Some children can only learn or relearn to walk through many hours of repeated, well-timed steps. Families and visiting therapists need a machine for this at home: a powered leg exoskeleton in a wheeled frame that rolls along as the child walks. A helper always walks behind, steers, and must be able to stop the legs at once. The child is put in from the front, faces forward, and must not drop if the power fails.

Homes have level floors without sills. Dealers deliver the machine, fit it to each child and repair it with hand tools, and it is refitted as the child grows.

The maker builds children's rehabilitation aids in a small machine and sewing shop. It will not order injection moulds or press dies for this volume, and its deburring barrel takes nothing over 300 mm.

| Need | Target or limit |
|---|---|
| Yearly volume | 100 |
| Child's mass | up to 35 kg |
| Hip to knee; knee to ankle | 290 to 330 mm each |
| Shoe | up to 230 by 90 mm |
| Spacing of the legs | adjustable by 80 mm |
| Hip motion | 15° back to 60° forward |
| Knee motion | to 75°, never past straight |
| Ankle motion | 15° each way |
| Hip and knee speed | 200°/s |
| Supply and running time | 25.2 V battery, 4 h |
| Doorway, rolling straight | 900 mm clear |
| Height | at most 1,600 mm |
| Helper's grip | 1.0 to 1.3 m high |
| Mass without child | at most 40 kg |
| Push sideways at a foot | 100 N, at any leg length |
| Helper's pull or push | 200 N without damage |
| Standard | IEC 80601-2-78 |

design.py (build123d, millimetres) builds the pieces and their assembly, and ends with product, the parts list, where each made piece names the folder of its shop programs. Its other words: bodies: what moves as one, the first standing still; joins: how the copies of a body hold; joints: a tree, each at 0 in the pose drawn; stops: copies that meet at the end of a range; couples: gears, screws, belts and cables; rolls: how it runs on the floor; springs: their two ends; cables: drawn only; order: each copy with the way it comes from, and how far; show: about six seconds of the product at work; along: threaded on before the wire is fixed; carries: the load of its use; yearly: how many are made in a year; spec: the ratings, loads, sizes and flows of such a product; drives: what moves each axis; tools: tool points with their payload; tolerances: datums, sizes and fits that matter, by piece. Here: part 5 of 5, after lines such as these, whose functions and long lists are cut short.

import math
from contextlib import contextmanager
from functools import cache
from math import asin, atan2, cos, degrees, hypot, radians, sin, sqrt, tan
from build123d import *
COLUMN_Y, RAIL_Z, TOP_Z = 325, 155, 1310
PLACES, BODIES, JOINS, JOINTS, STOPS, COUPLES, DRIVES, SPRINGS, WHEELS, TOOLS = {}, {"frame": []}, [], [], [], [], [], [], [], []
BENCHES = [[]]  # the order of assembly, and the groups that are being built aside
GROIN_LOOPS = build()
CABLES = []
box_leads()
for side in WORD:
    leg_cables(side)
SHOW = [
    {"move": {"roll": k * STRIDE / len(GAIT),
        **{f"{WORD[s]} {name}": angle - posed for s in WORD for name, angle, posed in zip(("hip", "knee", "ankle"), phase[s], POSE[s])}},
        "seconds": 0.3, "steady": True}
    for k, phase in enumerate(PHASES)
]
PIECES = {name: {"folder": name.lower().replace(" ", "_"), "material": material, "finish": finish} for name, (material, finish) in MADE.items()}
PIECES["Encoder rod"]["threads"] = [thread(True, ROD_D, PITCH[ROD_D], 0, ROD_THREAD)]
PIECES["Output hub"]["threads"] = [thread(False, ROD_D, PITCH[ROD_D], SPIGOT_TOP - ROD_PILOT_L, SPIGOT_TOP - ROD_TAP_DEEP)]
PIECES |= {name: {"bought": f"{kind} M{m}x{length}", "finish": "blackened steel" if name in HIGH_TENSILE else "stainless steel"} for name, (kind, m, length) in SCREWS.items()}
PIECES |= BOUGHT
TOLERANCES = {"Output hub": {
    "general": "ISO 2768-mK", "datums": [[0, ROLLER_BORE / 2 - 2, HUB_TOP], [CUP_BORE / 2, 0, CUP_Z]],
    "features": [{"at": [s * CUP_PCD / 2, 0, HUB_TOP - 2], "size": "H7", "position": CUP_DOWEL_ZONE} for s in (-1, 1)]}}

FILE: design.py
product = {
    "name": "Child's gait-training exoskeleton in a wheeled frame",
    "yearly": 100,
    "pieces": PIECES,
    "bodies": BODIES,
    "joins": JOINS,
    "joints": JOINTS,
    "stops": STOPS,
    "couples": COUPLES,
    "springs": SPRINGS,
    "drives": DRIVES,
    "tools": TOOLS,
    "tolerances": TOLERANCES,
    "rolls": {"along": [-1, 0, 0], "wheels": WHEELS},
    "carries": [{"on": GROIN_LOOPS, "newtons": 350}],  # a child of 35 kg in the harness
    "spec": {"grams": 30500, "size": [None, None, TOP_Z], "volts": 25.2, "run_hours": 4},
    # Rails
    #   Battery, 25.2 V, 10 Ah, 30 A: pack -> a red and a black lead of 4 mm2 -> XT60 -> 30 A fuse on the main board. The charging socket feeds it through a 3 A fuse and a diode.
    #   Logic, 25.2 V, 2 A: 2 A fuse -> power button -> the main board's 3.3 V converter, the stop button, and one core of each bus cable.
    #   Motor, 25.2 V, 30 A: two 30 A relays in series -> clamp diode -> a 15 A fuse and a bus cable for each leg -> hip driver -> knee driver.
    #     A 47 ohm PTC fills the capacitors before the relays close; the controller reads the rail and the point between them, and finds a welded one.
    #     A bus cable has 4 x 0.75 mm2, two cores and two 8.5 A contacts a pole, and two pairs of 0.25 mm2 for CAN and for logic.
    #     A drive takes 12 A at peak torque and full speed; the controller holds a leg's two to 14 A together.
    #   On each driver board 12 V for the gates and 3.3 V for controller, Hall sensors and encoder come from the logic core, or else from the motor rail.
    # Loads and inputs
    #   Hip and knee motors, 6.8 A and 14 A peak: each on its link's driver board, by the red phase lead to the 16 A plug J3. A shunt in each phase reads torque both ways.
    #   Hall sensors: yellow lead to J4 of that board. Output encoder: grey lead to J5. There are no brakes and no fans.
    #   Stop button: J5 of the main board, in series with both relays' coils and the precharge, so it cuts all four drives and leaves the logic on.
    #     The drivers then short the windings, and a raised leg sinks at about 50 degrees a second.
    #   Power button: J4. Charging socket: J6; the controller senses the charger and keeps the relays open. Antenna: coaxial lead to the radio.
    #   A bus cable is led through its glands before its crimped contacts are pushed into the plugs.
    "cables": CABLES,
    "order": BENCHES[0],
    "show": SHOW,
}
